**Kick-off: pedestal grapple arm for log lines**

Sawmills and chipping plants need a fixed log handler that their own maintenance teams can set into a line. We will offer a hydraulic multi-joint arm with a two-jaw grapple, on a pedestal at the edge of a deck. One operator, standing apart, steers it by eye. Plan for 40 a year.

What it has to do:
- Lift 300 kg at 3 m from the slewing axis, with the log held below the arm.
- At that distance, pick from a conveyor 500 mm below the pedestal's foot, then bring the log up and in over the deck's edge.
- Hold logs 100 to 400 mm thick, turn them to any heading and set them down without swinging.
- Serve piles all round. It must be able to keep turning the same way, with half a turn in 12 s.
- Survive an operator who presses the folded arm on the floor or slews a log into a pile.
- Keep the log up, the grip shut and the arm from slewing if a hose bursts, power fails or the stop is pressed.

What it meets on site:
- Two parallel beams at 665 mm centres, each with eight M12 bolts from below at 90 mm pitch. The space between the beams is open for service.
- Footprint at most 800 mm square, and mass at most 1,500 kg for the plants' cranes.
- Oil at 45 L/min and 16 MPa, relieved at 20 MPa, through 15L fittings (ISO 8434-1).
- 24 V DC, 10 A, and an RS-485 line from the operator's station.
- Rain, bark and dust, one shift a day. Worn pivots must be renewable on site without welding.

We are a plate-welding and machining shop. Our lathe takes 1 m between centres.

## Design

## What 300 kg at arm's length means

At 3 m the log alone makes 300 × 9.81 × 3 = 8.8 kN·m. I size the joints at the arm's full stretch instead, because the operator will use it.

Three abuse cases matter more than the lift: a snagged log, a log slewed into a pile, and the folded arm pressed on the floor. Each work port therefore gets its own pressure limit, set with some margin over what the lift needs.

## Getting a log up and over the deck's edge

| Choice | Taken | Rejected, and why |
|---|---|---|
| Slewing | Ball slewing ring, gear motor, rotary union | Rack and cylinders: they stop at the end of the rack, and the arm must keep turning |
| Column | Tilts from 7° forward to 37° back | Fixed: it would still reach 3.29 m, but boom and stick must then be worked together to clear the edge |
| Feet of the lift cylinders | On the turntable | On the column: the tilt cylinders would carry all 21 kN·m at full reach, which is all they have |
| Grapple | Driven wrist and rigid rotator | Free-hanging: the log swings |
| Wrist drive | Four-bar link | Rod straight onto a 240 mm crank: over 148° its lever falls to 240 × cos 74° = 66 mm at both ends. The link keeps about 160 and 75 mm |

The tilt and the lift feet work together. With the lift cylinders locked at 1,540 mm, tilting from fully forward to fully back brings the elbow in by 1.0 m and up by about 0.85 m. One lever lifts the log above the deck's edge.

The column is 1,420 mm between pins, the boom 1,975 and the stick 1,275. The stick's outer stop leaves it 25° below the boom. Reach to a plumb grapple is 173 + 3,250 × cos 12.7° + 120 = 3,463 mm.

## Torque at each joint

Cylinder forces are taken at the port limit, less a tenth for friction. The arm's own weight is an estimate, about 485 kg beyond the shoulder.

| Axis | Cylinders and limit | Needs, kN·m | Has, kN·m |
|---|---|---|---|
| Tilt, full reach | two 80/50, 8 MPa | 21 − 30 kN × 0.205 m from the lift feet = 15 | 72.4 kN × 0.290 m = 21 |
| Tilt, fully back | same | 8 | 72.4 × 0.159 = 11.5 |
| Boom, full reach | two 80/50, 5 MPa | 19 | 45.2 × 0.637 = 29 |
| Boom, highest, column forward | same | 17 | 45.2 × 0.457 = 21 |
| Stick, fully out | one 80/50, 12 MPa, pulling | 6.4 | 33.1 × 0.278 = 9.2 |
| Wrist, fully curled, load held level | one 70/40, 10 MPa | 2.4 | 34.6 × 0.075 = 2.6 |
| Each jaw, closed right in | 50/30, 16 MPa | – | 28.3 × 0.127 = 3.6 |

A jaw's 3.6 kN·m gives 6.6 kN at its tip, 547 mm from the pivot. The log weighs 2.9 kN.

The slewing ring is rated at 49 kN·m static, against 21 at full reach. I estimate 42 with a snagged load at the valve limits.

The slew motor needs 40 cm³ × 325 rev/min = 13 L/min for 20°/s. Its 1,200 N·m at the pinion becomes 5.5 kN·m at the ring after losses.

## Boxes that carry it

The column is a 200 × 190 box of 10 mm plate. Its section modulus, with the corners rounded, is about 400,000 mm³, so 42 kN·m gives 105 MPa. Boom and stick are bent boxes, 160 wide in 10 mm plate and 116 wide in 8 mm. Their side walls stop short of the flange plates' outer faces, which leaves open corners for the weld to fill.

The elbow's fork is the weak place when a log is slewed into a pile. Each side is doubled by a 20 mm cheek that reaches 255 mm back from the pin, onto the closed box, and a 12 mm web shuts the box's end so that all four walls share the twist.

At the foot, 42 kN·m sideways puts about 19 kN on an outermost M12 bolt, or 230 MPa on its 84 mm² stress area. At 22° to that it is 21 kN, or 250 MPa. The site has yet to confirm bolts of class 8.8 (proof stress 580 MPa), preloaded above this.

## When the operator leans on it

- **Folded stick on the floor.** The piston stands on its gland and no valve can relieve it. I estimate 226 kN of pull. This rod therefore gets an M36 × 2 nut, and its 33 mm relief carries 226,000 / 855 = 264 MPa, against 305 for normalised C45. The twelve M8 gland screws see 226,000 / (12 × 36.6) = 515 MPa, against 830 for class 10.9. Notch and preload are still to be worked out for both.
- **Curled grapple on the floor.** The bracket's base lands on two stops on the stick before the piston reaches its gland, which spares links and rod.
- **Forced jaws.** Relief valves on each jaw cylinder, one for each side of the piston, yield at 20 MPa.
- **Grapple against a tilt barrel.** The pipe from valve to cap carries the log's load, so shielding the valve alone would not do. An 8 mm steel cover stands over valve, pipe and hoses, on three posts welded to cap and collar. It passes 16 mm beside the lift tubes, and three M8 bolts free it when the valve has to come off.

## Materials and processes at forty a year

Nothing here pays for dies or castings.

| Pieces | Material | Process | What it asks of the shape |
|---|---|---|---|
| Pedestal, turntable, boxes, lugs, links | S355 | Cut from plate and welded | Pivots reamed in line and ring seats milled after welding |
| Column halves | S355 | Cut, two bends, edges bevelled | Two V seams |
| Boom's flanges and the stick's rear one | S355 | Cut strip, rolled at the knee | One bend each |
| Bosses, necks, spacers | S355 | Turned | Ledges for fillets |
| Jaw plates and strips | Wear steel 450 HB | Cut, welded with preheat | Flat profiles |
| Pins | 42CrMo4 | Turned, induction-hardened, ground | Grease ways from the ends |
| Rods | C45 | Turned, ground, chromed | Under 1 m |
| Glands | Ductile iron | Turned | Grooves that the seals are folded into |
| Bushes | Phosphor bronze | Turned, pressed in | Renewable |
| Oil pipes | S235 | Sawn or bent | 15 × 2 throughout |

The lift rod is 988 mm long without its piston end and would be 1,073 with it. That is beyond the lathe, so its piston sits on a screwed-in stud.

Ring, gear motor, union, rotator, valves and seals are bought.

## Holding the load without power

Counterbalance valves sit on the barrels of the six arm cylinders, and check valves on the jaw cylinders' caps. A burst hose can't let the log down or open the grip: the only hoses between these valves and a cylinder serve rod sides that carry no load then. The slew brake is set by a spring. The stop button and a watchdog relay both cut the coil supply, so spools centre and valves shut.

## Hoses, assembly and service

Oil and current cross the slew axis in the union, with its slip ring. Steel pipes run along boom and stick, and hoses in spiral guards cross shoulder, elbow and wrist. The jaw lines pass through the rotator's shaft to a flow divider, which keeps the jaws in step.

Ring and turntable go on the pedestal first, then union and slew drive from below. Column, lift and tilt cylinders, boom, stick, wrist and grapple follow in that order. Shims beside the main bosses take up the forks' welding tolerance. Every pin has a flag held by one bolt, so a pivot comes apart with hand tools and a puller. The gear motor drops out between the site's beams if these are at most about 80 mm wide: it is moved inwards once its pinion is clear of the deck.

## Check against the brief

| Target | Verdict |
|---|---|
| 300 kg at 3 m | Met by calculation to 3.46 m; proof load to confirm |
| Pick 500 mm below the foot at 3 m | Met: at 3 m the jaw tips reach about 780 mm below when closed and 640 mm when open; tilting then lifts the elbow 0.85 m, so the log clears the edge |
| Logs 100 to 400 mm | Clamps down to about 90 and opens to about 715; grip on a 400 mm log to be tested |
| Any heading, no swinging | Turning and no swinging met: endless rigid rotator; holding the heading is open |
| Endless slewing, half a turn in 12 s | Met: 180 / 20 = 9 s plus ramps, which may take 3 s each |
| Pressing on the floor, slewing into a pile | Not shown: to be tested once the open sums are done |
| Load, grip and slew held | Met by the valves and brake; burst test to confirm |
| Beams and bolts | Met: walls at 665 mm centres, M12 at 90 mm; the beams' width has to be asked of the site |
| Footprint 800 mm | Met at the foot: 700 mm; above it, the turntable's corners sweep a radius of 537 mm |
| Mass 1,500 kg | Met on an estimate of 1,300 kg |
| Oil and current supply | Met: one large movement at a time runs at full speed (the lift takes 42 L/min); seven coils of 0.8 A draw 5.6 A |
| Renewable pivots | Met; wear life to be tested |
| Rain, bark and dust, one shift a day | Open: wipers, dust seals and an IP66 driver box are drawn; the welds' fatigue life must be calculated and the sealing tested |

Weak spots, all still open:
- With the stick drawn right in, only the operator keeps the grapple off the pedestal and the lift and tilt barrels. A knock could break off a valve that holds the log up. The tilt barrels have their covers, but the lift barrels' need is missed: each must get a steel guard over its valve and pipes before release. The far one's hoses leave its valve forwards, and with the column forward and the boom low both barrels lean 37°, which brings their valves down to about 15 mm above the turntable. Hoses and guards have to be laid out together for that position. The model doesn't have the lift barrels' guards yet.
- The elbow fork's weld ends may see about 230 MPa against a pile. This is an estimate, to be strain-gauged; if fatigue sums fail it, the cheeks must change.
- The wrist has little in hand when fully curled: 2.6 kN·m against an estimated 2.4. The grapple must be weighed, and the linkage given more lever if that falls short.
- The rotator has no brake, so a held log's heading can drift. It needs a brake: a holding valve can't stop the leakage inside its motor.
- No cylinder is cushioned. The valves must ramp, but without position sensors they can't know the stroke's end: the stick's piston can meet its cap at 120 mm/s. That blow has to be calculated, or cushions added.

design.py (build123d, millimetres) builds the pieces and their assembly, and ends with product, the parts list, where each made piece names the folder of its shop programs. Its other words: bodies: what moves as one, the first standing still; joins: how the copies of a body hold; joints: a tree, each at 0 in the pose drawn; stops: copies that meet at the end of a range; loops: pins that close a linkage; couples: gears, screws, belts and cables; cables: drawn only; order: each copy with the way it comes from, and how far; show: about six seconds of the product at work; stands: false if it is held, hung or bolted down; mounted: what a wall, door or bench holds; carries: the load of its use; yearly: how many are made in a year; spec: the ratings, loads, sizes and flows of such a product; drives: what moves each axis; tools: tool points with their payload. Part 1 of 4:

FILE: design.py
"""Pedestal hydraulic grapple arm: slew, column tilt, boom, stick, four-bar wrist, rotator and two jaws."""
import math
from collections import namedtuple
from functools import cache, partial

from build123d import *


# ---------------------------------------------------------------- sizes
# A link's sizes are (x, z) in its own side view, from its pivot; (x, z, r) is a round of its outline, hollow if r < 0.
COLUMN_LEAN, BOOM_DIP, STICK_DIP, TOOL_LEAN, ROLL = 14, 1.6, 70, 27.5, -25
FOOT_Z, COLUMN_L, BOOM_L, STICK_L = 350, 1420, 1975, 1275
PLINTH = 283  # heights count from the frame that the pedestal is bolted to; the jaws touch the floor this far below it

# Fits
PIN_PLAY, END_FLOAT, BUSH_FLANGE, LEAD_IN = 0.08, 0.5, 3, 1
SHIM = 2  # on each side of a boss: the fitter takes 0.5 to 3.5, to suit the fork as it is welded
WELD_BEVEL, ROOT_FACE, PRESSURE_ROOT = 30, 2, 1  # ISO 9692-1: the flank of a V, and the root of a plate's seam and of a barrel's
BUSH_SEAT, BUSH_GRIP = {60: 70, 50: 60, 40: 50, 35: 43, 30: 36}, {60: 0.09, 50: 0.09, 40: 0.08, 35: 0.08, 30: 0.08}  # by the pin's diameter
BUSH_CLOSE = 0.06  # a bush is bored this much over, and closes by it when it is pressed in
CLEAR = {4: 4.5, 5: 5.5, 6: 6.6, 8: 9, 10: 11, 12: 13.5, 16: 17.5}
PITCH = {3: 0.5, 4: 0.7, 5: 0.8, 6: 1, 8: 1.25, 10: 1.5, 12: 1.75, 16: 2}

# Pedestal
PEDESTAL, PEDESTAL_H, DECK_T, WALL_T, WALL_INSET, PLATE = 700, 180, 30, 25, 5, 20
WALL_H, WALL_X = PEDESTAL_H - DECK_T, PEDESTAL / 2 - WALL_INSET - WALL_T
GUSSET_L, GUSSET_T, GUSSET_Y = 165, 15, 325
# Each wall is bolted down on a beam of the site's frame, from below; the gear motor and the union drop out between the two beams
ANCHORS, ANCHOR_PITCH, ANCHOR_D, ANCHOR_DEPTH = 8, 90, 12, 24
INLET_PLATE, INLET_T, INLET_Y, INLET_Z = (-60, 120, 80, WALL_H), 10, 300, 114
BULKHEADS, SUPPLY_PLUG, BULKHEAD_D, PLUG_D = (-25, 35), 90, 22, 20

# Slew
MODULE, RING_TEETH, PINION_TEETH, BACKLASH, ROOT_FILLET = 6, 83, 17, 0.3, 3.1
RING_H, RING_STEP, RING_TEETH_W, RING_BORE, BALL_CIRCLE, RING_HUB, SEAT_DEPTH = 64, 8, 45, 290, 380, 470, 3
INNER_CIRCLE, INNER_BOLTS, RING_SPACER, OUTER_CIRCLE, OUTER_BOLTS, RING_COUNTERBORE = 324, 20, (30, 12), 436, 16, 14
ACCESS_D, RING_GREASE_WAYS = 40, (27, 279)  # slewing brings each outer screw over the access hole; the raceway is greased through the deck
PINION_BEARING, PINION_W, PINION_Z, PINION_RECESS, GEAR_SHAFT_D = 135, 50, 180, (60, 14), 56
SPLINES, PINION_BORE, SPLINE_D, SPLINE_W = 8, 42, 48, 8  # ISO 14, 8 x 42 x 48
GEARBOX_D, GEARBOX_H, PLANETARY_H, GEARBOX_PILOT, GEARBOX_CIRCLE, GEARBOX_BOLTS = 200, 140, 55, 120, 176, range(70, 291, 44)
WORM_X, WORM_Z, MOTOR_D, MOTOR_END, SLEW_VALVE_Y = 85, -94, 96, -290, -235
GUARD_R, GUARD_T, GUARD_H, GUARD_ARC, GUARD_LID_T = 115, 4, 52, 243, 3
GUARD_FEET, GUARD_FOOT_SIZE, GUARD_BOLT_R, GUARD_THREAD = (-105, 0, 105), (32, 30, 6), 138, (8, 18)  # the guard is bolted on once the deck is machined
UNION_D, UNION_FLANGE, UNION_CIRCLE, UNION_BOLTS, UNION_HOLE, SPINDLE_D = 100, 160, 136, 6, 108, 66
UNION_L, UNION_T, SPINDLE_COLLAR, SPINDLE_PORT_Z, SPINDLE_PORTS = 62, 12, (76, 10), 18, (-8, 42)
SPINDLE_FLOAT, DRIVE_PIN, DRIVE_PIN_PLAY = 3, (12, 50), 0.2  # the spindle floats in the turntable, which only takes it round by a pin in a notch
COVER_D, COVER_T, COVER_GRIP = 124, 3, 1  # a rubber collar on the spindle sheds the rain over that gap and notch
DRAIN_W, DRAIN_REACH, UNION_DRAINS = 30, 110, 120  # slots in the deck run out past the flanges of union and gear motor, and empty the wells above them

# Turntable
RING_Z, TABLE_Z, TABLE_T = PEDESTAL_H - SEAT_DEPTH, PEDESTAL_H + RING_H - 2 * SEAT_DEPTH, 25
TABLE_TOP, TABLE_R, TABLE_FRONT = TABLE_Z + TABLE_T, 300, 445
FOOT_LUG_Y, FOOT_LUG_T, FOOT_LUG_R, FOOT_LUG_ENDS = 110, 25, 82, (-425, 250)
LIFT_FOOT, LIFT_Y, TILT_FOOT, TILT_Y = (-212, 320), 70, (-395, 310), 190
LUG_T, EYE_GAP = 20, 1

# Column
COLUMN_W, COLUMN_D, CHANNEL_T, CHANNEL_R, COLUMN_TOP, FLANGE_END, TONGUE_R = 200, 190, 10, 15, 1335, 20, 66
COLUMN_DIAPHRAGMS, DIAPHRAGM_T, VENT_D = (70, 440, COLUMN_TOP - 12), 6, 12
CHEEK_FROM, CHEEK_R, PLUG_WELD = 1140, 85, (24, [(0, -115)])
TILT_HEAD, TILT_PLATE, TILT_PLATE_T = (15, 430), (350, 535), 30
VALVE_PLATE, VALVE_PLATE_T = (-20, 260, 628, 872), 12
BANK_X, BANK_Z, BANK_L, BANK_H, BANK_T, STATION_PITCH, STATIONS = 120, 750, 274, 100, 70, 40, 6
BANK_BOLTS, STUB_L, PORT_PITCH = (256, 76), 28, 36  # a 15L nut is 31 across its corners, and turns past its neighbour
BOX_X, BOX_SIZE, BOX_WALL, BOX_LID, BOX_FLANGE, BOX_BOLTS, LID_SCREWS = 157, (120, 200, 46), 3, 10, 236, (100, 220), (106, 186)
BOARD, BOARD_T, BOARD_CORNER, BOARD_Z, BOARD_SCREWS = (96, 150), 1.6, 3, 12, (86, 110)

# Boom
BOOM_W, BOOM_T, BOOM_END_R = 160, 10, 65
BOOM_BACK, BOOM_BELLY, BOOM_OPEN = (-600, 80, 420), (-610, -75, -350), 110
BACKING_W, BACKING_T, BACKING_TRIM, BOOM_DIAPHRAGMS = 20, 4, (60, 35), (10, 965, 1560, 1870)  # short of the foot and of the tip; along the bottom plate from the tip
TIP_WEB_T, TIP_WEB_DRAIN = 12, 5  # the first web shuts the box and is welded all round, so that it takes the fork's twist into all four walls
LIFT_HEAD, LIFT_PAD, LIFT_PAD_T, LIFT_LUG_R, LIFT_APRON_T, LIFT_APRON_SHORT = (-895, 122), 240, 12, 40, 8, 25
STICK_FOOT = (-793, 554)
DOUBLER_W, DOUBLER_T, DOUBLER_RUN = 124, 15, (150, 15, 20)  # under the stick cylinder's lugs: straight, angle round the knee, straight
FORK_INSET, FORK_FULL, FORK_L, FORK_TAIL_R = 8, 175, 255, 25  # a cheek doubles each side of the elbow's fork, and tapers out on the closed box, under the hoses

# Stick and wrist
STICK_W, STICK_T, STICK_TIP_R, STICK_NOSE_R, STICK_CREST, STICK_THROAT = 116, 8, 50, 55, (170, 305), (-195, -22, -66)
STICK_DIAPHRAGMS = (55, 620, 1060)  # along the rear plate from the tip
HEEL, HEEL_R, HEEL_T, HEEL_FRONT, HEEL_TOE, HEEL_REAR = (268, 225), 62, 10, (212, 310), (-80, 250), (130, 98)
WRIST_FOOT, LINK_PIVOT = (-35, 368), (-1065, 18)
SIDE_LINK_L, SIDE_LINK_R, SIDE_LINK_BOW, SIDE_LINK_W, PUSH_LINK_L = 335, 36, 22, 60, 250
WRIST_Y, WRIST_BOSS_D, PUSH_BAR_Y, PUSH_BAR_W, PUSH_WEB = 75, 70, 35, 44, (75, 175)
BRACKET_PIN, BRACKET_R, BRACKET_FOOT, BRACKET_T, BRACKET_SLOT = (120, 120), 42, 82, 20, (95, 42, 66)
# Fully curled, the edge of the bracket's base meets two stops on the stick's back, with the piston 9 short of its gland: what curls it further doesn't reach the links or the rod
WRIST_RANGE, CURL_STOP_T, CURL_STOP_RUN, CURL_STOP_FACE = (-27, 121), 25, (8, 190), (4, 24)  # along the rear plate; over the base's underside
ROTATOR_D, ROTATOR_H, ROTATOR_HEAD, ROTATOR_BOLTS, ROTATOR_CIRCLE, ROTATOR_STUB = 186, 57, (104, 62), (116, 100), 130, (60, 53)
# a port: along the block, up it, and the degrees by which its elbow is turned
DIVIDER, DIVIDER_PORT, CHECK_VALVE, CHECK_SHIFT, CHECK_PORT, RELIEF_HEAD = (60, 90, 40), (16, 20, 20), (50, 70, 30), 10, (5, 16, 25), (17, 14, 22)

# Grapple
# The head's sides are as thick as its top, because one of them alone takes a pull along the jaw pin
HEAD_PLATE, HEAD_CORNER, HEAD_T, HEAD_SIDE_Y, HEAD_SIDE_T, HEAD_SIDE_W, HEAD_SLOT = (336, 240), 55, 20, 92, 20, 240, (120, 26, 32)
JAW_PIVOT_Z, JAW_FOOT, JAW_HEAD, HEAD_LUG_R = -208, (134, -118), (178, -357), 24
JAW_T, WIDE_JAW_Y, NARROW_JAW_Y, JAW_BOSS_D, JAW_SPACER_D = 15, 66, 45, 54, 48
JAW_OUTLINE = [(-31, -29), ((62, -160), (112, -320)), ((78, -445), (-30, -546)), (-27, -558), ((122, -502), (226, -352)), (222, -334),
               ((186, -283), (165, -232)), ((112, -114), (35, 24)), ((-21, 37), (-31, -29))]
JAW_TIES, TIP_TIE, TIE_D = [(62, -100), (152, -415)], (76, -498), 40  # the ties make a jaw's two plates a frame against side loads
JAW_STRIP_T, JAW_STRIP_BACK = 8, [(-27, -556), ((93, -455), (130, -320))]

# Cylinders: z runs along the axis from the foot pin, the ports face +x
# flats and ports: the cap's, then the collar's; socket and nose: where the tube ends and the gland begins, in the collar; throat: the collar's bore, which clears the piston's seal
Size = namedtuple("Size", "name bore rod tube cap collar flats ports circle screws screw eye cap_l spigot pocket collar_l socket nose throat flange piston seat nut neck out cord")
LARGE = Size("80", 80, 50, 100, 112, 122, (50, 57), (26, 44), 102, 12, 8, 70, 58, 6, (68, 44), 95, 34, 18, 84, 15, 50, 32, 30, (68, 45), 15, 4)
MEDIUM = Size("70", 70, 40, 80, 96, 104, (42, 49), (26, 44), 88, 10, 8, 70, 58, 6, (50, 44), 95, 34, 18, 74, 15, 42, 26, 24, (66, 40), 15, 4)
SMALL = Size("50", 50, 30, 60, 72, 78, (34, 36), (16, 22), 65, 6, 6, 26, 32, 4, (38, 27), 46, 12, 8, 53, 12, 28, 22, 20, (0, 0), 14, 3)
HEAVY = LARGE._replace(seat=38, nut=36)  # the stick's piston on its gland is the stop of the folded arm, and its nut takes what presses the grapple further in
# face: from the foot pin to the gland's face; stop: a sleeve that shortens the stroke; push and pull: MPa at which the bank limits each side.
# The limits lift the rated load everywhere, and keep a snagged load under 45 kN m at the slewing ring and 10 kN m at the rotator
Ram = namedtuple("Ram", "name size face stop push pull")
TILT, LIFT, CROWD = Ram("Tilt", LARGE, 455, 0, 8, 8), Ram("Lift", LARGE, 1145, 0, 5, 5), Ram("Stick", HEAVY, 930, 110, 12, 12)
CURL, GRIP = Ram("Wrist", MEDIUM, 760, 0, 10, 14), Ram("Jaw", SMALL, 289, 0, 16, 16)
SEAL_LEAD_IN, MOUTH_L, PILOT_PLAY, GALLERY_W = 20, 3, 0.05, 16  # degrees in the tube's end (ISO 6547), mm in the collar's
OIL_STEP = 10  # the gland's mouth is this much wider than the rod. No cylinder is cushioned: the valves ramp, and no piston meets its gland at 100 mm/s
LAND_PLAY, O_RING_ROOM, BACK_UP = 0.2, 1.35, (1.5, 1.4)  # the gland in its collar; ISO 3601-2: the groove's width in cords, what it gains for a back-up ring, and that ring
NUT_THREAD = {36: (2, 39, 3), 30: (2, 35, 3), 24: (2, 31, 3), 20: (1.5, 26, 3)}  # pitch, length and the radius of its relief
PISTON_GROOVE = {80: (65, 20, 76, 5), 70: (55, 20, 66, 5), 50: (40, 12.5, 47, 4)}  # ISO 6547: floor and width for the seal, and for the guide ring on each side
EYE_R, EYE_T, EYE_FOOT, SMALL_EYE_R, SMALL_EYE_T, SMALL_EYE_FOOT = 42, 50, 40, 25, 35, 36
ROD_NOSE = 8  # a jaw's rod ends in a cone of 45 degrees with this nose, and is welded through to its eye all round (ISO 9692-1, single bevel)
Block = namedtuple("Block", "length width height pipe_z")
VALVE_PAD, PORT_BLOCK, TALL_BLOCK, LINK_BLOCK = Block(40, 40, 43, 24), Block(30, 30, 30, 17), Block(30, 30, 45, 31), Block(30, 30, 45, 17)
PAD_SCREWS, PAD_THREAD, PAD_SOCKET, OIL_WAY, ELBOW_THREAD, ELBOW_MOUTH = (28, 26), (6, 13), 5, 7, (12, 1.5, 10), (20, 14)
# The valve's pad is faced after welding. Its two ports stand PAD_PORT to each side of the middle, each under an O-ring in a recess of the valve; a pocket joins one to the barrel's port
PAD_PORT, PAD_POCKET, PORT_RING, PORT_RECESS = 9, (18, 4), (9, 2), (13, 1.5)
HOLDING_VALVE, TEE, ROD_SPIGOT, STUD_THREAD, STUD_PILOT = (64, 62, 40), (64, 34, 34), (30, 12), (24, 2, 36), 12
# A cover shields each tilt barrel's valve, pipe and hoses. It is bolted to three posts: one on the cap's outer side, clear of the link hoses, and two on the collar, past the supply hoses
TILT_POST, TILT_POST_Z, TILT_COVER_RUN, TILT_COVER_T = (34, 54, 152, 15), (84, 422), (78, 444), 8  # a post: its two sides and its top, from the barrel's axis, and its thickness

# Pins: half is the distance from the middle to the flag; greased gives the depth of each cross hole, from the flag's face or (< 0) the far end
# The spigot stands out of its flag by stand, for a fillet weld all round whose leg is 1 less
Flag = namedtuple("Flag", "spigot t reach bolt stand")
BIG_FLAG, FLAG, SMALL_FLAG = Flag(48, 12, 62, 12, 8), Flag(30, 10, 48, 10, 8), Flag(20, 6, 31, 8, 6)
Pin = namedtuple("Pin", "name d half flag greased proud", defaults=(4,))
LUG_Y = EYE_T / 2 + EYE_GAP
SMALL_LUG_Y, SMALL_LUG_T = SMALL_EYE_T / 2 + EYE_GAP, 12
FOOT_PIN = Pin("Foot pin", 60, FOOT_LUG_Y + FOOT_LUG_T, BIG_FLAG, (72, -64))
SHOULDER_PIN = Pin("Shoulder pin", 60, COLUMN_W / 2 + PLATE, BIG_FLAG, (65, -55))
ELBOW_PIN = Pin("Elbow pin", 50, BOOM_W / 2 + PLATE, FLAG, (66, -61))
LIFT_FOOT_PIN = Pin("Lift foot pin", 40, FOOT_LUG_Y + FOOT_LUG_T, FLAG, (75, -69))
LIFT_HEAD_PIN = Pin("Lift head pin", 40, LIFT_Y + LUG_Y + LUG_T, FLAG, (56, -50))
EYE_PIN = Pin("Eye pin", 40, LUG_Y + LUG_T, FLAG, (56,))
HEEL_PIN = Pin("Heel pin", 40, STICK_W / 2 + HEEL_T, FLAG, (78,))
WRIST_PIN = Pin("Wrist pin", 40, WRIST_Y + PLATE, FLAG, (55, 90, -52), 7)
JAW_PIN = Pin("Jaw pin", 35, HEAD_SIDE_Y + HEAD_SIDE_T, FLAG, (45, 72, -39, -66))
HEAD_LUG_PIN = Pin("Head lug pin", 30, SMALL_LUG_Y + SMALL_LUG_T, SMALL_FLAG, (36,))
WIDE_JAW_PIN = Pin("Wide jaw pin", 30, WIDE_JAW_Y + JAW_T, SMALL_FLAG, (87,))
NARROW_JAW_PIN = Pin("Narrow jaw pin", 30, NARROW_JAW_Y + JAW_T, SMALL_FLAG, (66,))
CIRCLIP, CIRCLIP_GROOVE, CIRCLIP_PLAY = (37.5, 48, 1.75), 1.85, 0.6  # DIN 471 for 40
GREASE_WAY, NIPPLE_THREAD, CROSS_HOLE = 9, (10, 1, 8), 4  # DIN 71412 M10 x 1
# the way each flag points, in the side view of the piece that it is bolted to
FLAG_WAY = {"foot": -5, "lift foot": 0, "tilt foot": -28, "tilt head": -45, "shoulder": -90, "lift head": -50, "stick foot": -20, "elbow": 0, "heel": 200,
            "wrist foot": -35, "link": 12, "bracket": 32, "jaw": 90, "head lug": 60, "jaw head": 115}

# Pipes 15 x 2 in DIN 3015-3 twin clamps, with ISO 8434-1 unions 15L; their ends are staggered so that a spanner reaches each nut
PIPE_D, PIPE_WALL, PIPE_PITCH, PIPE_BEND, CLAMP, CLAMP_PAD = 15, 2, 29, 40, (30, 53, 13), (30, 40, 20)
CLAMP_GAP, CLAMP_COVER, PIPE_SOCKET_D = 0.3, 3, 15.25
BOOM_PIPE_INSET, BOOM_PIPE_START, BOOM_PIPE_SHORT, BOOM_PIPE_JOG, BOOM_CLAMPS = 30, 370, 490, (60, 40, 40), (430, 725)
PIPE_LEAD, PIPE_FAN, PIPE_STAGGER, FAR_PIPE_SHIFT = 32, 60, 50, -60
STICK_PIPE, STICK_PIPE_L, STICK_PIPE_SLOPE, STICK_CLAMPS, UNION_SIZE = (-760, 48), 450, 7.5, (100, 325), (27, 46, 15)

PRESSURE, RELIEF, EFFICIENCY, PAYLOAD = 16, 20, 0.9, 300  # MPa, MPa, -, kg; each holding valve opens in the same ratio over its side's limit


# ---------------------------------------------------------------- geometry
def polar(r, angle, centre=(0, 0)):
    return centre[0] + r * math.cos(math.radians(angle)), centre[1] + r * math.sin(math.radians(angle))


def bearing(a, b):
    return math.degrees(math.atan2(b[1] - a[1], b[0] - a[0]))


def circle_of(d, count, start=0):
    return [polar(d / 2, start + k * 360 / count) for k in range(count)]


def corners(size):
    return [(i * size[0] / 2, j * size[1] / 2) for i in (-1, 1) for j in (-1, 1)]


def tangent(a, b):
    """The straight from round a to round b of an outline that runs anticlockwise: its start, end and direction."""
    way = bearing(a, b) - math.degrees(math.asin((b[2] - a[2]) / math.dist(a[:2], b[:2])))
    return polar(a[2], way - 90, a), polar(b[2], way - 90, b), way


def seen_from(origin, way, point):
    """A point in the axes of an edge that starts at origin and runs along way."""
    return polar(math.dist(origin, point[:2]), bearing(origin, point) - way)


def apex(a, ra, b, rb):
    """Where links of lengths ra and rb, pinned at a and b, meet."""
    d = math.dist(a, b)
    return polar(ra, bearing(a, b) - math.degrees(math.acos((ra ** 2 + d ** 2 - rb ** 2) / (2 * ra * d))), a)


def outline(*rounds):
    """A face whose edge runs anticlockwise from round to round."""
    straights = [tangent(a, b) for a, b in zip(rounds, rounds[1:] + rounds[:1])]
    with BuildSketch() as face:
        with BuildLine():
            for k, (start, end, way) in enumerate(straights):
                Line(start, end)
                if rounds[(k + 1) % len(rounds)][2]:
                    TangentArc(end, straights[(k + 1) % len(rounds)][0], tangent=polar(1, way))
        make_face()
    return face.sketch


def arcs(start, *moves):
    """A face edged by straights (a point) and arcs (a point on the way, and the end)."""
    with BuildSketch() as face:
        with BuildLine():
            here = start
            for move in moves:
                if isinstance(move[0], tuple):
                    ThreePointArc(here, *move)
                    here = move[1]
                else:
                    Line(here, move)
                    here = move
            if here != start:
                Line(here, start)
        make_face()
    return face.sketch


Knee = namedtuple("Knee", "start way first radius angle second")  # straight, bend (to the left if radius > 0) and straight


def knee(a, bend, b, trim=(0, 0)):
    (p, q, way), (r, s, after) = tangent(a, bend), tangent(bend, b)
    return Knee(polar(trim[0], way, p), way, math.dist(p, q) - trim[0], bend[2], (after - way + 180) % 360 - 180, math.dist(r, s) - trim[1])


def beside(k, offset):
    """Five points of the line that runs at an offset to the left of a knee: start, three on the bend, end."""
    bend = [polar(k.radius - offset, k.angle * f - 90, (k.first, k.radius)) for f in (0, 0.5, 1)]
    return [(0, offset), *bend, polar(k.second, k.angle, bend[2])]


def band(k, near, far):
    a, b = beside(k, near), beside(k, far)
    return arcs(a[0], a[1], (a[2], a[3]), a[4], b[4], b[3], (b[2], b[1]), b[0])


def laid(face, start, way):
    return Pos(*start) * Rot(0, 0, way) * face


def rectangle(x0, x1, y0, y1, radius=0):
    with BuildSketch() as face:
        with Locations(((x0 + x1) / 2, (y0 + y1) / 2)):
            RectangleRounded(x1 - x0, y1 - y0, radius) if radius else Rectangle(x1 - x0, y1 - y0)
    return face.sketch


def centred(size, radius=0):
    return rectangle(-size[0] / 2, size[0] / 2, -size[1] / 2, size[1] / 2, radius)


def slot(length, width, z):
    return outline((width / 2 - length / 2, z, width / 2), (length / 2 - width / 2, z, width / 2))


# A flat piece: holes, bores (with lead-ins) and taps are (d, [centres]); windows are faces.
Flat = namedtuple("Flat", "face t holes bores taps windows", defaults=((), (), (), ()))


def plate(flat):
    with BuildPart() as part:
        extrude(flat.face, flat.t, dir=(0, 0, 1))
        for window in flat.windows:
            extrude(window, flat.t, dir=(0, 0, 1), mode=Mode.SUBTRACT)
        for d, centres in (*flat.holes, *flat.bores, *flat.taps):
            with Locations(*centres):
                Hole(d / 2)
        for d, centres in flat.bores:
            rims = part.edges().filter_by(GeomType.CIRCLE)
            chamfer([e for e in rims if abs(e.radius - d / 2) < 1e-6 and any(math.dist(tuple(e.arc_center)[:2], c) < 1e-6 for c in centres)], LEAD_IN)
    return part.part


def pinned(pin, *places):
    """The bores of a pin in a plate, and the tapped holes of its flag; places are (centre, way)."""
    return {"bores": [(pin.d, [centre for centre, _ in places])], "taps": [(pin.flag.bolt, [polar(pin.flag.reach, way, centre) for centre, way in places])]}


def lug(pin, height, radius, back, ahead, way, t=LUG_T):
    return Flat(outline((-back, 0, 0), (ahead, 0, 0), (0, height, radius)), t, **pinned(pin, ((0, height), way)))


# A turned piece: outside and inside are (d, z) with z rising; grooves are (d at the floor, z, width), and coves (d at the floor, z of the middle, radius).
Round = namedtuple("Round", "outside inside grooves grooves_in coves", defaults=((), (), (), ()))


def stepped(z, *steps, edge=0.5, bore=False):
    """The (d, z) of a shaft or bore made of steps (d, length), with every sharp corner chamfered."""
    points, sign = [], -1 if bore else 1
    for k, (d, length) in enumerate(steps):
        sharp = [d and (not 0 <= n < len(steps) or sign * (d - steps[n][0]) >= 4 * edge) for n in (k - 1, k + 1)]
        points += [(d - 2 * edge * sign, z), (d, z + edge)] if sharp[0] else [(d, z)]
        z += length
        points += [(d, z - edge), (d - 2 * edge * sign, z)] if sharp[1] else [(d, z)]
    return points


def bored(z, *steps, edge=0.5):
    return stepped(z, *steps, edge=edge, bore=True)


def turned(shape):
    z0, z1, big = shape.outside[0][1], shape.outside[-1][1], max(d for d, _ in shape.outside)
    with BuildPart() as part:
        with BuildSketch(Plane.XZ):
            Polygon(*[(d / 2, z) for d, z in shape.outside], (0, z1), (0, z0), align=None)
            if shape.inside:
                hollow = [(d / 2, z) for d, z in shape.inside if d]
                Polygon(*hollow, (0, hollow[-1][1]), (0, hollow[0][1]), align=None, mode=Mode.SUBTRACT)
            for d, z, width in shape.grooves:
                with Locations((d / 2, z)):
                    Rectangle(big, width, align=Align.MIN, mode=Mode.SUBTRACT)
            for d, z, width in shape.grooves_in:
                with Locations((0, z)):
                    Rectangle(d / 2, width, align=Align.MIN, mode=Mode.SUBTRACT)
            for d, z, radius in shape.coves:
                with Locations((d / 2, z)):
                    SlotOverall(big, 2 * radius, align=(Align.MIN, Align.CENTER), mode=Mode.SUBTRACT)
        revolve(axis=Axis.Z)
    return part.part


def sleeve(outer, inner, z, length, edge=LEAD_IN):
    return Round(stepped(z, (outer, length), edge=edge), bored(z, (inner, length), edge=edge))


def ring(*section):
    with BuildPart() as part:
        with BuildSketch(Plane.XZ):
            Polygon(*[(d / 2, z) for d, z in section], align=None)
        revolve(axis=Axis.Z)
    return part.part


def gear_face(teeth, backlash):
    """Involute teeth of 20 degrees, the first one centred on +x."""
    pitch, angle = MODULE * teeth / 2, math.radians(20)
    base, tip, root = pitch * math.cos(angle), pitch + MODULE, pitch - 1.25 * MODULE
    involute = lambda r: math.tan(math.acos(base / r)) - math.acos(base / r)
    half = lambda r: math.degrees((math.pi * MODULE / 2 - backlash) / (2 * pitch) + involute(pitch) - involute(max(r, base)))
    low = max(base, root)
    radii = [low + (tip - low) * f for f in (0, 0.12, 0.3, 0.62, 1)]
    up, down = ([polar(r, side * half(r)) for r in radii[::-side]] for side in (-1, 1))
    foot = half(root) + math.degrees(math.asin(ROOT_FILLET / (root + ROOT_FILLET))) * (base > root)
    with BuildLine() as tooth:
        for points in (up[:3], up[2:], (up[4], (tip, 0), down[0]), down[:3], down[2:], [polar(root, a) for a in (foot, 180 / teeth, 360 / teeth - foot)]):
            ThreePointArc(*points)
        for side, end in ((-1, up[0]), (1, down[4])) * (base > root):
            flank = polar(math.sqrt(root * (root + 2 * ROOT_FILLET)), side * half(root))
            Line(end, flank)
            TangentArc(flank, polar(root, side * foot), tangent=polar(-1, side * half(root)))
    return Face(Wire([Rot(0, 0, k * 360 / teeth) * edge for k in range(teeth) for edge in tooth.edges()]))


UP, DOWN = (Align.CENTER, Align.CENTER, Align.MIN), (Align.CENTER, Align.CENTER, Align.MAX)

# ---------------------------------------------------------------- pedestal and slew
PINION_AT = polar(MODULE * (RING_TEETH + PINION_TEETH) / 2, PINION_BEARING)
GEARBOX_HOLES = [polar(GEARBOX_CIRCLE / 2, way) for way in GEARBOX_BOLTS]
INNER_HOLES, OUTER_HOLES = circle_of(INNER_CIRCLE, INNER_BOLTS), circle_of(OUTER_CIRCLE, OUTER_BOLTS)
RING_GREASE_HOLES = [polar(INNER_CIRCLE / 2, way) for way in RING_GREASE_WAYS]
UNION_HOLES, SLEW_VALVE_HOLES = circle_of(UNION_CIRCLE, UNION_BOLTS, 30), corners((28, 50))

# Both seats of the slewing ring are milled after welding: the deck's centres the inner ring by its bore, the turntable's the toothed ring by its hub
DECK_SEAT, TABLE_SEAT = (RING_BORE - 0.1, BALL_CIRCLE + 4), (BALL_CIRCLE - 4, RING_HUB)
DRAINS = [laid(slot(2 * DRAIN_REACH, DRAIN_W, 0), (0, 0), UNION_DRAINS), laid(slot(DRAIN_REACH, DRAIN_W, 0), polar(DRAIN_REACH / 2, 0, PINION_AT), 0)]
PEDESTAL_TOP = Flat(centred((PEDESTAL, PEDESTAL), 10), DECK_T, holes=[(CLEAR[16], INNER_HOLES), (UNION_HOLE, [(0, 0)]), (ACCESS_D, OUTER_HOLES[:1])],
                    taps=[(12, [polar(GEARBOX_CIRCLE / 2, way, PINION_AT) for way in GEARBOX_BOLTS]), (10, UNION_HOLES)], windows=DRAINS)
GUARD_HOLES = [polar(GUARD_BOLT_R, PINION_BEARING + way, PINION_AT) for way in GUARD_FEET]
WALL = Flat(rectangle(WALL_INSET - PEDESTAL / 2, PEDESTAL / 2 - WALL_INSET, 0, WALL_H), WALL_T)
ANCHOR_HOLES = [((k - (ANCHORS - 1) / 2) * ANCHOR_PITCH, 0, WALL_T / 2) for k in range(ANCHORS)]
INLET = Flat(rectangle(*INLET_PLATE), INLET_T, holes=[(BULKHEAD_D + 1, [(x, INLET_Z) for x in BULKHEADS]), (PLUG_D + 1, [(SUPPLY_PLUG, INLET_Z)])])
GUSSET = Flat(arcs((0, 0), (0, -WALL_H), (12, -WALL_H), (GUSSET_L, -12), (GUSSET_L, 0)), GUSSET_T)
PINION = Round(stepped(0, (MODULE * (PINION_TEETH + 2), PINION_W)), bored(0, (PINION_BORE, PINION_W - PINION_RECESS[1]), PINION_RECESS))
END_PLATE = sleeve(PINION_RECESS[0] - 4, CLEAR[10], 0, 6, 0.5)
SHAFT_SHOULDER = PINION_Z - WALL_H
SHAFT_END = SHAFT_SHOULDER + PINION_W - PINION_RECESS[1] - 1
SLEW_VALVE_PAD = Pos(WORM_X - MOTOR_D / 2 - 4, SLEW_VALVE_Y, WORM_Z) * Rot(0, -90, 0)
UNION_PORTS, UNION_PORT_Z = (120, 60, 240, 300), -36
GUARD_ENDS = [polar(GUARD_R + GUARD_T, side * GUARD_ARC / 2) for side in (-1, 1)]
GUARD_THROAT = math.dist(GUARD_ENDS[0], (-math.hypot(*PINION_AT), 0)) - math.hypot(*PINION_AT)
GUARD_LID = Flat(arcs(GUARD_ENDS[0], ((GUARD_R + GUARD_T, 0), GUARD_ENDS[1]), ((GUARD_THROAT, 0), GUARD_ENDS[0])), GUARD_LID_T)


def guard_foot():
    """The origin is the guard's axis."""
    length, width, t = GUARD_FOOT_SIZE
    with BuildSketch() as face:
        add(rectangle(0, GUARD_R + GUARD_T + length, -width / 2, width / 2, 5))
        Circle(GUARD_R + GUARD_T, mode=Mode.SUBTRACT)
    return Flat(face.sketch, t, holes=[(CLEAR[GUARD_THREAD[0]], [(GUARD_BOLT_R, 0)])])


def ring_seat(diameters, z):
    with BuildSketch(Plane.XY.offset(z)) as face:
        Circle(diameters[1] / 2)
        Circle(diameters[0] / 2, mode=Mode.SUBTRACT)
    return face.sketch


@cache
def make_pedestal_top():
    with BuildPart() as part:
        add(plate(PEDESTAL_TOP))
        extrude(ring_seat(DECK_SEAT, DECK_T), SEAT_DEPTH, dir=(0, 0, -1), mode=Mode.SUBTRACT)
        with Locations(PINION_AT):
            Hole(GEARBOX_PILOT / 2)
        with Locations(*[(x, y, DECK_T) for x, y in GUARD_HOLES]):
            Cylinder(GUARD_THREAD[0] / 2, GUARD_THREAD[1], align=DOWN, mode=Mode.SUBTRACT)
        with Locations(*[Pos(x, y) * Rot(180, 0, 0) for x, y in RING_GREASE_HOLES]):
            CounterBoreHole(GREASE_WAY / 2, NIPPLE_THREAD[0] / 2, NIPPLE_THREAD[2])
    return part.part


@cache
def make_pedestal_wall():
    with BuildPart() as part:
        add(plate(WALL))
        with Locations(*[Pos(*at) * Rot(90, 0, 0) for at in ANCHOR_HOLES]):
            Hole(ANCHOR_D / 2, ANCHOR_DEPTH)
    return part.part


@cache
def make_inlet_plate():
    return plate(INLET)


@cache
def make_gusset():
    return plate(GUSSET)


@cache
def make_pinion_guard():
    with BuildPart() as part:
        with BuildSketch(Plane.XZ):
            with Locations((GUARD_R, 0)):
                Rectangle(GUARD_T, GUARD_H, align=Align.MIN)
        revolve(axis=Axis.Z, revolution_arc=GUARD_ARC)
    return part.part


@cache
def make_guard_lid():
    return plate(GUARD_LID)


@cache
def make_guard_foot():
    return plate(guard_foot())


@cache
def make_inner_ring():
    with BuildPart() as part:
        add(turned(sleeve(BALL_CIRCLE - 0.1, RING_BORE, 0, RING_H - RING_STEP, 0.5)))
        with Locations(*INNER_HOLES):
            Hole(16 / 2)
        with Locations(*RING_GREASE_HOLES):
            Cylinder(3, RING_H / 2, align=UP, mode=Mode.SUBTRACT)
    return part.part


@cache
def make_toothed_ring():
    with BuildPart() as part:
        extrude(gear_face(RING_TEETH, BACKLASH), RING_TEETH_W, dir=(0, 0, 1), clean=False)
        add(turned(Round(stepped(RING_TEETH_W - 1, (RING_HUB - 0.1, RING_H - RING_STEP - RING_TEETH_W + 1)))))
        Hole(BALL_CIRCLE / 2)
        with Locations(*[Pos(x, y) * Rot(180, 0, 0) for x, y in OUTER_HOLES]):
            CounterBoreHole(CLEAR[16] / 2, 13, RING_COUNTERBORE)
    return part.part


@cache
def make_ring_spacer():
    return turned(sleeve(RING_SPACER[0], CLEAR[16] - 0.5, 0, RING_SPACER[1], 0.3))


def spline_broach():
    """The corners of the broach's section: its teeth, and between them a core that stays inside the bore."""
    tooth = [(x, side * SPLINE_W / 2) for x, side in ((PINION_BORE / 2 - 2, -1), (SPLINE_D / 2, -1), (SPLINE_D / 2, 1), (PINION_BORE / 2 - 2, 1))]
    return [seen_from((0, 0), -k * 360 / SPLINES, corner) for k in range(SPLINES) for corner in tooth]


@cache
def make_pinion():
    with BuildPart() as part:
        add(turned(PINION))
        extrude(gear_face(PINION_TEETH, BACKLASH), PINION_W, dir=(0, 0, 1), mode=Mode.INTERSECT)
        extrude(arcs(*spline_broach()), PINION_W, dir=(0, 0, 1), mode=Mode.SUBTRACT)
    return part.part


@cache
def make_end_plate():
    return turned(END_PLATE)


@cache
def make_gear_motor():
    """Orbital motor, brake and worm stage, under a planetary stage that carries the output shaft; z = 0 is the mounting face."""
    with BuildPart() as part:
        add(turned(Round(stepped(-GEARBOX_H, (150, GEARBOX_H - PLANETARY_H), (GEARBOX_D, PLANETARY_H), (GEARBOX_PILOT - 0.05, 10), edge=1), bored(-GEARBOX_H, (0, 10), (GEAR_SHAFT_D + 0.1, GEARBOX_H)))))
        with Locations(Pos(WORM_X, 0, WORM_Z) * Rot(90, 0, 0)):
            add(turned(Round(stepped(-72, (MOTOR_D - 12, 20), (76, 157), (MOTOR_D + 14, 16), (MOTOR_D - 14, 60), (MOTOR_D, -MOTOR_END - 181), edge=2))))
        with Locations((WORM_X, SLEW_VALVE_Y, WORM_Z)):
            Box(MOTOR_D / 2 + 4, 70, 56, align=(Align.MAX, Align.CENTER, Align.CENTER))
        with Locations((0, 0, 10 - GEARBOX_H)):
            Cylinder((GEAR_SHAFT_D + 0.1) / 2, GEARBOX_H, align=UP, mode=Mode.SUBTRACT)
        with Locations(*GEARBOX_HOLES):
            Hole(CLEAR[12] / 2, PLANETARY_H + 1)
        with Locations(SLEW_VALVE_PAD):
            with Locations(*SLEW_VALVE_HOLES):
                Hole(5 / 2, 14)
    return part.part


@cache
def make_gear_shaft():
    with BuildPart() as part:
        add(turned(Round(stepped(10.05 - GEARBOX_H, (GEAR_SHAFT_D, GEARBOX_H - 10.05 + SHAFT_SHOULDER), (PINION_BORE - 0.03, SHAFT_END - SHAFT_SHOULDER)))))
        with BuildSketch(Plane.XY.offset(SHAFT_SHOULDER)):
            with PolarLocations(SPLINE_D / 2 - 0.2, SPLINES):
                Rectangle(SPLINE_W, SPLINE_W - 0.04, align=(Align.MAX, Align.CENTER))
        extrude(amount=SHAFT_END - SHAFT_SHOULDER - 1)
        with Locations((0, 0, SHAFT_END)):
            Hole(10 / 2, 26)
    return part.part


def solenoid_valve():
    """Proportional spool valve with two coils, standing on z = 0, spool along x."""
    with BuildPart() as part:
        Box(70, STATION_PITCH - 1, 48, align=UP)
        with Locations(Pos(0, 0, 25) * Rot(0, 90, 0)):
            Cylinder(18, 180)
            Cylinder(12, 206)
        with Locations((-62, 0, 40), (62, 0, 40)):
            Box(28, 28, 30, align=UP)
    return part.part


@cache
def make_slew_valve():
    with BuildPart() as part:
        add(solenoid_valve(), rotation=(0, 0, 90))
        with Locations(*SLEW_VALVE_HOLES):
            Hole(CLEAR[5] / 2)
        with Locations(*[Pos(0, side * PORT_PITCH / 2, 48) for side in (-1, 1)]):
            Cylinder(9, 14, align=UP)
    return part.part


@cache
def make_union_housing():
    with BuildPart() as part:
        add(turned(Round(stepped(-UNION_L, (UNION_D, UNION_L - UNION_T), (UNION_FLANGE, UNION_T), edge=2), bored(-UNION_L, (0, 6), (SPINDLE_D + 0.1, UNION_L - 6)),
                         grooves_in=[(SPINDLE_COLLAR[0] + 0.1, 6 - UNION_L, SPINDLE_COLLAR[1] + 0.1)])))
        with Locations(*UNION_HOLES):
            Hole(CLEAR[10] / 2)
        for way in UNION_PORTS:
            with Locations(Rot(0, 0, way) * Pos(UNION_D / 2 - 3, 0, UNION_PORT_Z) * Rot(0, 90, 0)):
                Cylinder(12, STUB_L, align=UP)
    return part.part


@cache
def make_union_spindle():
    below = TABLE_Z - WALL_H + UNION_L - 6.05
    with BuildPart() as part:
        add(turned(Round(stepped(-below, SPINDLE_COLLAR, (SPINDLE_D, below - SPINDLE_COLLAR[1] + TABLE_T + 2 * SPINDLE_PORT_Z), edge=1))))
        with Locations(Pos(0, 0, TABLE_T / 2) * Rot(0, -90, 0)):
            Cylinder(DRIVE_PIN[0] / 2, DRIVE_PIN[1], align=UP)
    return part.part


@cache
def make_bulkhead():
    with BuildPart() as part:
        with BuildSketch():
            RegularPolygon(13.5, 6, major_radius=False)
        extrude(amount=10)
        with Locations((0, 0, -INLET_T - 24)):
            Cylinder(BULKHEAD_D / 2, INLET_T + 46, align=UP)
        Hole(6)
    return part.part


@cache
def make_bulkhead_nut():
    return hexagon_nut(BULKHEAD_D, 30, 8)


@cache
def make_supply_plug():
    with BuildPart() as part:
        Cylinder(16, 5, align=UP)
        with Locations((0, 0, -INLET_T - 14)):
            Cylinder(PLUG_D / 2, INLET_T + 36, align=UP)
        with Locations((0, 0, 22)):
            Hole(8, 12)
    return part.part


@cache
def make_plug_nut():
    return hexagon_nut(PLUG_D, 27, 6)


# ---------------------------------------------------------------- turntable
FOOT_ON_TABLE, LIFT_ON_TABLE = (0, FOOT_Z - TABLE_TOP), (LIFT_FOOT[0], LIFT_FOOT[1] - TABLE_TOP)


def spindle_window():
    half = (DRIVE_PIN[0] + DRIVE_PIN_PLAY) / 2
    with BuildSketch() as face:
        Circle(SPINDLE_D / 2 + SPINDLE_FLOAT)
        add(rectangle(-DRIVE_PIN[1] - SPINDLE_FLOAT - 2, 0, -half, half, 2))
    return face.sketch


FIXTURE_HOLES = corners((200, 140))  # hold the turntable down while its seat is milled, and are shut by bolts afterwards
TURNTABLE = Flat(arcs((-TABLE_FRONT, TABLE_R), (-TABLE_FRONT, -TABLE_R), (0, -TABLE_R), ((TABLE_R, 0), (0, TABLE_R))), TABLE_T,
                 taps=[(16, OUTER_HOLES), (10, FIXTURE_HOLES)], windows=[spindle_window()])
SPINDLE_COVER = Flat(Circle(COVER_D / 2), COVER_T, holes=[(SPINDLE_D - COVER_GRIP, [(0, 0)])])
FOOT_LUG = Flat(outline((FOOT_LUG_ENDS[0], 0, 0), (FOOT_LUG_ENDS[1], 0, 0), (FOOT_LUG_ENDS[1] - 20, 40, 20), (170, 240, -140), (*FOOT_ON_TABLE, FOOT_LUG_R), (-135, 150, -50), (*LIFT_ON_TABLE, 42),
                        (FOOT_LUG_ENDS[0], 12, 0)), FOOT_LUG_T,
                holes=[(36, [(155, 48)])], **{word: pinned(FOOT_PIN, (FOOT_ON_TABLE, FLAG_WAY["foot"]))[word] + pinned(LIFT_FOOT_PIN, (LIFT_ON_TABLE, FLAG_WAY["lift foot"]))[word] for word in ("bores", "taps")})
LIFT_FOOT_LUG = lug(LIFT_FOOT_PIN, LIFT_ON_TABLE[1], 42, 60, 60, 0)._replace(taps=())
LIFT_FOOT_BOSS = sleeve(66, LIFT_FOOT_PIN.d, 0, FOOT_LUG_Y - LIFT_Y - LUG_Y)
TILT_FOOT_LUG = lug(EYE_PIN, TILT_FOOT[1] - TABLE_TOP, 48, 49, 85, FLAG_WAY["tilt foot"])


@cache
def make_turntable():
    with BuildPart() as part:
        add(plate(TURNTABLE))
        extrude(ring_seat(TABLE_SEAT, 0), SEAT_DEPTH, dir=(0, 0, 1), mode=Mode.SUBTRACT)
    return part.part


@cache
def make_spindle_cover():
    return plate(SPINDLE_COVER)


@cache
def make_foot_lug():
    return plate(FOOT_LUG)


@cache
def make_lift_foot_lug():
    return plate(LIFT_FOOT_LUG)


@cache
def make_lift_foot_boss():
    return turned(LIFT_FOOT_BOSS)


@cache
def make_tilt_foot_lug():
    return plate(TILT_FOOT_LUG)


# ---------------------------------------------------------------- column
def boss(outer, pin, gap):
    """A bushed tube that fills the gap between two lugs, less the bushes' flanges, the shims and the end float."""
    half = gap / 2 - BUSH_FLANGE - SHIM - END_FLOAT
    return sleeve(outer, BUSH_SEAT[pin.d], -half, 2 * half)


def seat(d):
    """The cut hole that a boss or bar is welded into."""
    return d + 0.4


MAIN_BOSS_D, NOSE_BOSS_D = 96, 84
FOOT_BOSS, SHOULDER_BOSS = boss(MAIN_BOSS_D, FOOT_PIN, 2 * FOOT_LUG_Y), boss(MAIN_BOSS_D, SHOULDER_PIN, COLUMN_W)
COLUMN_DIAPHRAGM = Flat(centred((COLUMN_D - 2 * CHANNEL_T - 0.4, COLUMN_W - 2 * CHANNEL_T - 0.4), CHANNEL_R), DIAPHRAGM_T, holes=[(VENT_D, [(0, 0)])])
CHEEK = Flat(outline((-CHEEK_R, CHEEK_FROM - COLUMN_L, 0), (CHEEK_R, CHEEK_FROM - COLUMN_L, 0), (0, 0, CHEEK_R)), PLATE, holes=[PLUG_WELD], **pinned(SHOULDER_PIN, ((0, 0), FLAG_WAY["shoulder"])))
TILT_PLATE_HALF = TILT_Y + LUG_Y + LUG_T + 6
TILT_CROSS_PLATE = Flat(rectangle(-TILT_PLATE_HALF, TILT_PLATE_HALF, *TILT_PLATE, 4), TILT_PLATE_T)
TILT_HEAD_LUG = lug(EYE_PIN, COLUMN_D / 2 - TILT_HEAD[0], 42, TILT_HEAD[1] - TILT_PLATE[0] - 6, TILT_PLATE[1] - TILT_HEAD[1] - 6, FLAG_WAY["tilt head"])
BANK_HOLES, BOX_HOLES = ([(x + dx, BANK_Z + dz) for dx, dz in corners(size)] for x, size in ((BANK_X, BANK_BOLTS), (BOX_X, BOX_BOLTS)))
VALVE_CARRIER = Flat(rectangle(*VALVE_PLATE, 10), VALVE_PLATE_T, taps=[(8, BANK_HOLES), (5, BOX_HOLES)])
STATION_X = [(k - (STATIONS - 1) / 2) * STATION_PITCH for k in range(STATIONS)]
BANK_ROWS = [(BANK_T + side * PORT_PITCH) / 2 for side in (-1, 1)]
# work ports (station, row, up or down): tilt and lift go down, the rest go up; pressure and return come in from below
BANK_PORTS = [(k, row, -1 if k < 2 else 1) for k in range(STATIONS) for row in (0, 1)] + [(3, 0, -1), (4, 0, -1)]
BOX_GLANDS = [Pos(x, -BOX_SIZE[1] / 2, 30) * Rot(90, 0, 0) for x in (-28, 0, 28)]
STOP_AT, STOP_PLUG, BOARD_PLUGS = (0, 80), (0, 45), [(-30, -66), (0, -66), (30, -66)]
SEAM_DROP = (CHANNEL_T - ROOT_FACE) * math.tan(math.radians(WELD_BEVEL))


@cache
def make_column_channel():
    """Half of the column; the web's outside lies on z = 0, the pivot is the origin and y runs up the column. Its edges are bevelled for the two V seams."""
    outer = CHANNEL_R + CHANNEL_T
    with BuildPart() as part:
        with BuildSketch(Plane.XZ.offset(-FLANGE_END)):
            with Locations((0, COLUMN_W / 2)):
                RectangleRounded(COLUMN_D, COLUMN_W, outer)
                RectangleRounded(COLUMN_D - 2 * CHANNEL_T, COLUMN_W - 2 * CHANNEL_T, CHANNEL_R, mode=Mode.SUBTRACT)
            half = [(COLUMN_D / 2, 0), (COLUMN_D / 2, COLUMN_W / 2 - SEAM_DROP), (COLUMN_D / 2 - CHANNEL_T + ROOT_FACE, COLUMN_W / 2)]
            Polygon(*half, *[(-x, y) for x, y in half[::-1]], align=None, mode=Mode.INTERSECT)
        extrude(amount=FLANGE_END - COLUMN_TOP)
        Cylinder(TONGUE_R, CHANNEL_T, align=UP)
        Hole(seat(MAIN_BOSS_D) / 2)
    return part.part


@cache
def make_column_diaphragm():
    return plate(COLUMN_DIAPHRAGM)


@cache
def make_foot_boss():
    return turned(FOOT_BOSS)


@cache
def make_cheek():
    return plate(CHEEK)


@cache
def make_tilt_cross_plate():
    return plate(TILT_CROSS_PLATE)


@cache
def make_tilt_head_lug():
    return plate(TILT_HEAD_LUG)


@cache
def make_valve_carrier():
    return plate(VALVE_CARRIER)


@cache
def make_valve_bank():
    with BuildPart() as part:
        Box(BANK_L, BANK_H, BANK_T, align=UP)
        with Locations(*[(x, 0, BANK_T) for x in STATION_X]):
            add(solenoid_valve(), rotation=(0, 0, 90))
        with Locations(*[Pos(STATION_X[k], -way * BANK_H / 2, BANK_ROWS[row]) * Rot(90 * way, 0, 0) for k, row, way in BANK_PORTS]):
            Cylinder(10, STUB_L, align=UP)
        with Locations(*corners(BANK_BOLTS)):
            Hole(CLEAR[8] / 2)
    return part.part

@cache
def make_driver_box():
    w, h, deep = BOX_SIZE
    with BuildPart() as part:
        extrude(centred((w, h), 7), deep)
        extrude(centred((w, BOX_FLANGE), 7), BOX_WALL)
        with BuildSketch(Plane.XY.offset(BOX_WALL)):
            RectangleRounded(w - 2 * BOX_WALL, h - 2 * BOX_WALL, 4)
            with Locations(*corners(LID_SCREWS)):
                Circle(6, mode=Mode.SUBTRACT)
        extrude(amount=deep, mode=Mode.SUBTRACT)
        with Locations(*corners(BOARD_SCREWS)):
            Cylinder(3.5, BOARD_Z, align=UP)
        for places, z, d, depth in ((BOARD_SCREWS, BOARD_Z, 3, 9), (LID_SCREWS, deep, 4, 14), (BOX_BOLTS, BOX_WALL, CLEAR[5], BOX_WALL)):
            with Locations(*[(x, y, z) for x, y in corners(places)]):
                Cylinder(d / 2, depth, align=DOWN, mode=Mode.SUBTRACT)
        with Locations(*BOX_GLANDS):
            Cylinder(16 / 2, BOX_WALL, align=DOWN, mode=Mode.SUBTRACT)
    return part.part


@cache
def make_box_lid():
    w, h, _ = BOX_SIZE
    with BuildPart() as part:
        extrude(centred((w, h), 7), BOX_LID)
        with BuildSketch():
            RectangleRounded(w - 2 * BOX_WALL, h - 2 * BOX_WALL, 4)
            with Locations(*corners(LID_SCREWS)):
                Circle(6, mode=Mode.SUBTRACT)
        extrude(amount=BOX_LID - BOX_WALL, mode=Mode.SUBTRACT)
        with Locations(*corners(LID_SCREWS)):
            Hole(CLEAR[4] / 2)
        with Locations(STOP_AT):
            Hole(22.5 / 2)
    return part.part


@cache
def make_stop_button():
    return turned(Round(stepped(-24, (22, 24), (30, 5), (20, 10), (40, 11), edge=1)))


@cache
def make_stop_nut():
    return hexagon_nut(22, 28, 6)


@cache
def make_driver_board():
    return plate(Flat(centred(BOARD, BOARD_CORNER), BOARD_T, holes=[(3.2, corners(BOARD_SCREWS))]))


@cache
def make_cable_gland():
    with BuildPart() as part:
        add(turned(Round(stepped(-8, (16, 13.5), (21, 19.5)))))
        with BuildSketch():
            RegularPolygon(9.5, 6, major_radius=False)
        extrude(amount=3.5)
        Hole(10 / 2)
    return part.part


# ---------------------------------------------------------------- boom
BOOM_FOOT, BOOM_TIP, BOOM_INSIDE = (0, 0, BOOM_END_R), (-BOOM_L, 0, BOOM_END_R), BOOM_W - 2 * BOOM_T
TOP, BOTTOM = knee(BOOM_FOOT, BOOM_BACK, BOOM_TIP, (0, BOOM_OPEN)), knee(BOOM_TIP, BOOM_BELLY, BOOM_FOOT, (BOOM_OPEN, 0))


def box_side(rounds, t, knees, straights=()):
    """The side of a box stops short of its flange plates' outer faces, so that each long seam is an open corner, welded through to its root face."""
    with BuildSketch() as face:
        add(outline(*rounds))
        for k in knees:
            add(laid(band(k, -1, t - ROOT_FACE), k.start, k.way), mode=Mode.SUBTRACT)
        for start, end, way in straights:
            add(laid(rectangle(0, math.dist(start, end), -1, t - ROOT_FACE), start, way), mode=Mode.SUBTRACT)
    return face.sketch


BOOM_ROUNDS = (BOOM_FOOT, BOOM_BACK, BOOM_TIP, BOOM_BELLY)
BOOM_SIDE = Flat(box_side(BOOM_ROUNDS, BOOM_T, (TOP, BOTTOM)), BOOM_T, holes=[(seat(MAIN_BOSS_D), [(0, 0)])], bores=[(ELBOW_PIN.d, [(-BOOM_L, 0)])])
TOP_BACKING, BOTTOM_BACKING = (Flat(band(k._replace(first=k.first - trim[0], second=k.second - trim[1]), BOOM_T, BOOM_T + BACKING_W), BACKING_T) for k, trim in ((TOP, BACKING_TRIM), (BOTTOM, BACKING_TRIM[::-1])))
LIFT_ON_BOTTOM = seen_from(BOTTOM.start, BOTTOM.way, LIFT_HEAD)
LIFT_PAD_PLATE = Flat(centred((LIFT_PAD, 2 * LIFT_HEAD_PIN.half + 16), 8), LIFT_PAD_T)
LIFT_LUG_H, LIFT_LUG_FOOT = -LIFT_ON_BOTTOM[1] - LIFT_PAD_T, LIFT_PAD / 2 - 12
LIFT_HEAD_LUG = lug(LIFT_HEAD_PIN, LIFT_LUG_H, LIFT_LUG_R, LIFT_LUG_FOOT, LIFT_LUG_FOOT, FLAG_WAY["lift head"])
APRON_EDGE = tangent((LIFT_LUG_FOOT, 0, 0), (0, LIFT_LUG_H, LIFT_LUG_R))
LIFT_APRON = Flat(rectangle(0, round(math.dist(*APRON_EDGE[:2]) - LIFT_APRON_SHORT), -LIFT_HEAD_PIN.half, LIFT_HEAD_PIN.half), LIFT_APRON_T)
BACK_EDGE = tangent(BOOM_BACK, BOOM_TIP)
DOUBLER = Knee(polar(DOUBLER_RUN[0], BACK_EDGE[2], BACK_EDGE[0]), BACK_EDGE[2] + 180, DOUBLER_RUN[0], -BOOM_BACK[2], -DOUBLER_RUN[1], DOUBLER_RUN[2])


def depth_under(start, way, point, across):
    """How far it is from a point, along across, to the edge that starts at start and runs along way."""
    return seen_from(start, way, point)[1] / math.sin(math.radians(way - across))


def boom_station(s):
    """The place, direction and inside height of the boom at s along its bottom plate."""
    points = beside(BOTTOM, BOOM_T)
    past = s - BOTTOM.first - abs(BOTTOM.radius * math.radians(BOTTOM.angle))
    local, turn, roof = ((s, BOOM_T), 0, tangent(BOOM_BACK, BOOM_TIP)) if s < BOTTOM.first else (polar(past, BOTTOM.angle, points[3]), BOTTOM.angle, tangent(BOOM_FOOT, BOOM_BACK))
    point, way = polar(math.hypot(*local), BOTTOM.way + bearing((0, 0), local), BOTTOM.start), BOTTOM.way + turn
    return point, way, depth_under(polar(BOOM_T, roof[2] + 90, roof[0]), roof[2], point, way + 90)


def diaphragm(width, top, notch, t=DIAPHRAGM_T):
    """A web across a box, with its corners cut away for the long seams and as vents."""
    x = width / 2
    return Flat(arcs((notch - x, 0), (x - notch, 0), (x, notch), (x, top - notch), (x - notch, top), (notch - x, top), (-x, top - notch), (-x, notch)), t)


BOOM_WEBS = [diaphragm(BOOM_INSIDE, math.floor(10 * boom_station(BOOM_DIAPHRAGMS[0])[2]) / 10, TIP_WEB_DRAIN, TIP_WEB_T),
             *[diaphragm(BOOM_INSIDE, math.floor(boom_station(s)[2] - 1), BACKING_W + 8) for s in BOOM_DIAPHRAGMS[1:]]]


def elbow_cheek():
    """Its edges run beside the boom's own, with a land for the fillet; the pin is the origin."""
    ways, nose = (BOTTOM.way, BACK_EDGE[2] + 180), BOOM_END_R - FORK_INSET
    lower, upper = (polar(nose - FORK_TAIL_R, way + side, polar(FORK_FULL, way)) for way, side in zip(ways, (-90, 90)))
    face = outline((0, 0, nose), *[(*centre, FORK_TAIL_R) for centre in (lower, polar(FORK_L - FORK_TAIL_R, sum(ways) / 2), upper)])
    return Flat(face, PLATE, **pinned(ELBOW_PIN, ((0, 0), FLAG_WAY["elbow"])))


def stick_foot_lug():
    x, z = STICK_FOOT
    with BuildSketch() as face:
        add(outline((x - 50, z - 140, 0), (x + 190, z - 100, 0), (x, z, 45)))
        add(outline(*[(cx, cz, r + DOUBLER_T) for cx, cz, r in BOOM_ROUNDS]), mode=Mode.SUBTRACT)
    return Flat(face.sketch, LUG_T, **pinned(EYE_PIN, (STICK_FOOT, FLAG_WAY["stick foot"])))


def flange_plate(k, t, width):
    with BuildPart() as part:
        with BuildSketch(Plane.XZ):
            add(band(k, 0, t))
        extrude(amount=width / 2, both=True)
    return part.part


@cache
def make_boom_side():
    return plate(BOOM_SIDE)


@cache
def make_boom_top():
    return flange_plate(TOP, BOOM_T, BOOM_INSIDE)


@cache
def make_boom_bottom():
    return flange_plate(BOTTOM, BOOM_T, BOOM_INSIDE)


@cache
def make_top_backing():
    return plate(TOP_BACKING)


@cache
def make_bottom_backing():
    return plate(BOTTOM_BACKING)


@cache
def make_boom_tip_web():
    return plate(BOOM_WEBS[0])


@cache
def make_boom_lift_web():
    return plate(BOOM_WEBS[1])


@cache
def make_boom_knee_web():
    return plate(BOOM_WEBS[2])


@cache
def make_boom_foot_web():
    return plate(BOOM_WEBS[3])


@cache
def make_shoulder_boss():
    return turned(SHOULDER_BOSS)


@cache
def make_elbow_cheek():
    return plate(elbow_cheek())


@cache
def make_lift_pad():
    return plate(LIFT_PAD_PLATE)


@cache
def make_lift_head_lug():
    return plate(LIFT_HEAD_LUG)


@cache
def make_lift_apron():
    return plate(LIFT_APRON)


@cache
def make_boom_doubler():
    return flange_plate(DOUBLER, DOUBLER_T, DOUBLER_W)


@cache
def make_stick_foot_lug():
    return plate(stick_foot_lug())


# ---------------------------------------------------------------- stick
STICK_INSIDE = STICK_W - 2 * STICK_T
STICK_ROUNDS = ((-STICK_L, 0, STICK_TIP_R), STICK_THROAT, (0, 0, STICK_NOSE_R), (*STICK_CREST, 0))
REAR_EDGE, _, END_EDGE, FRONT_EDGE = (tangent(a, b) for a, b in zip(STICK_ROUNDS, STICK_ROUNDS[1:] + STICK_ROUNDS[:1]))
REAR = knee(*STICK_ROUNDS[:3])
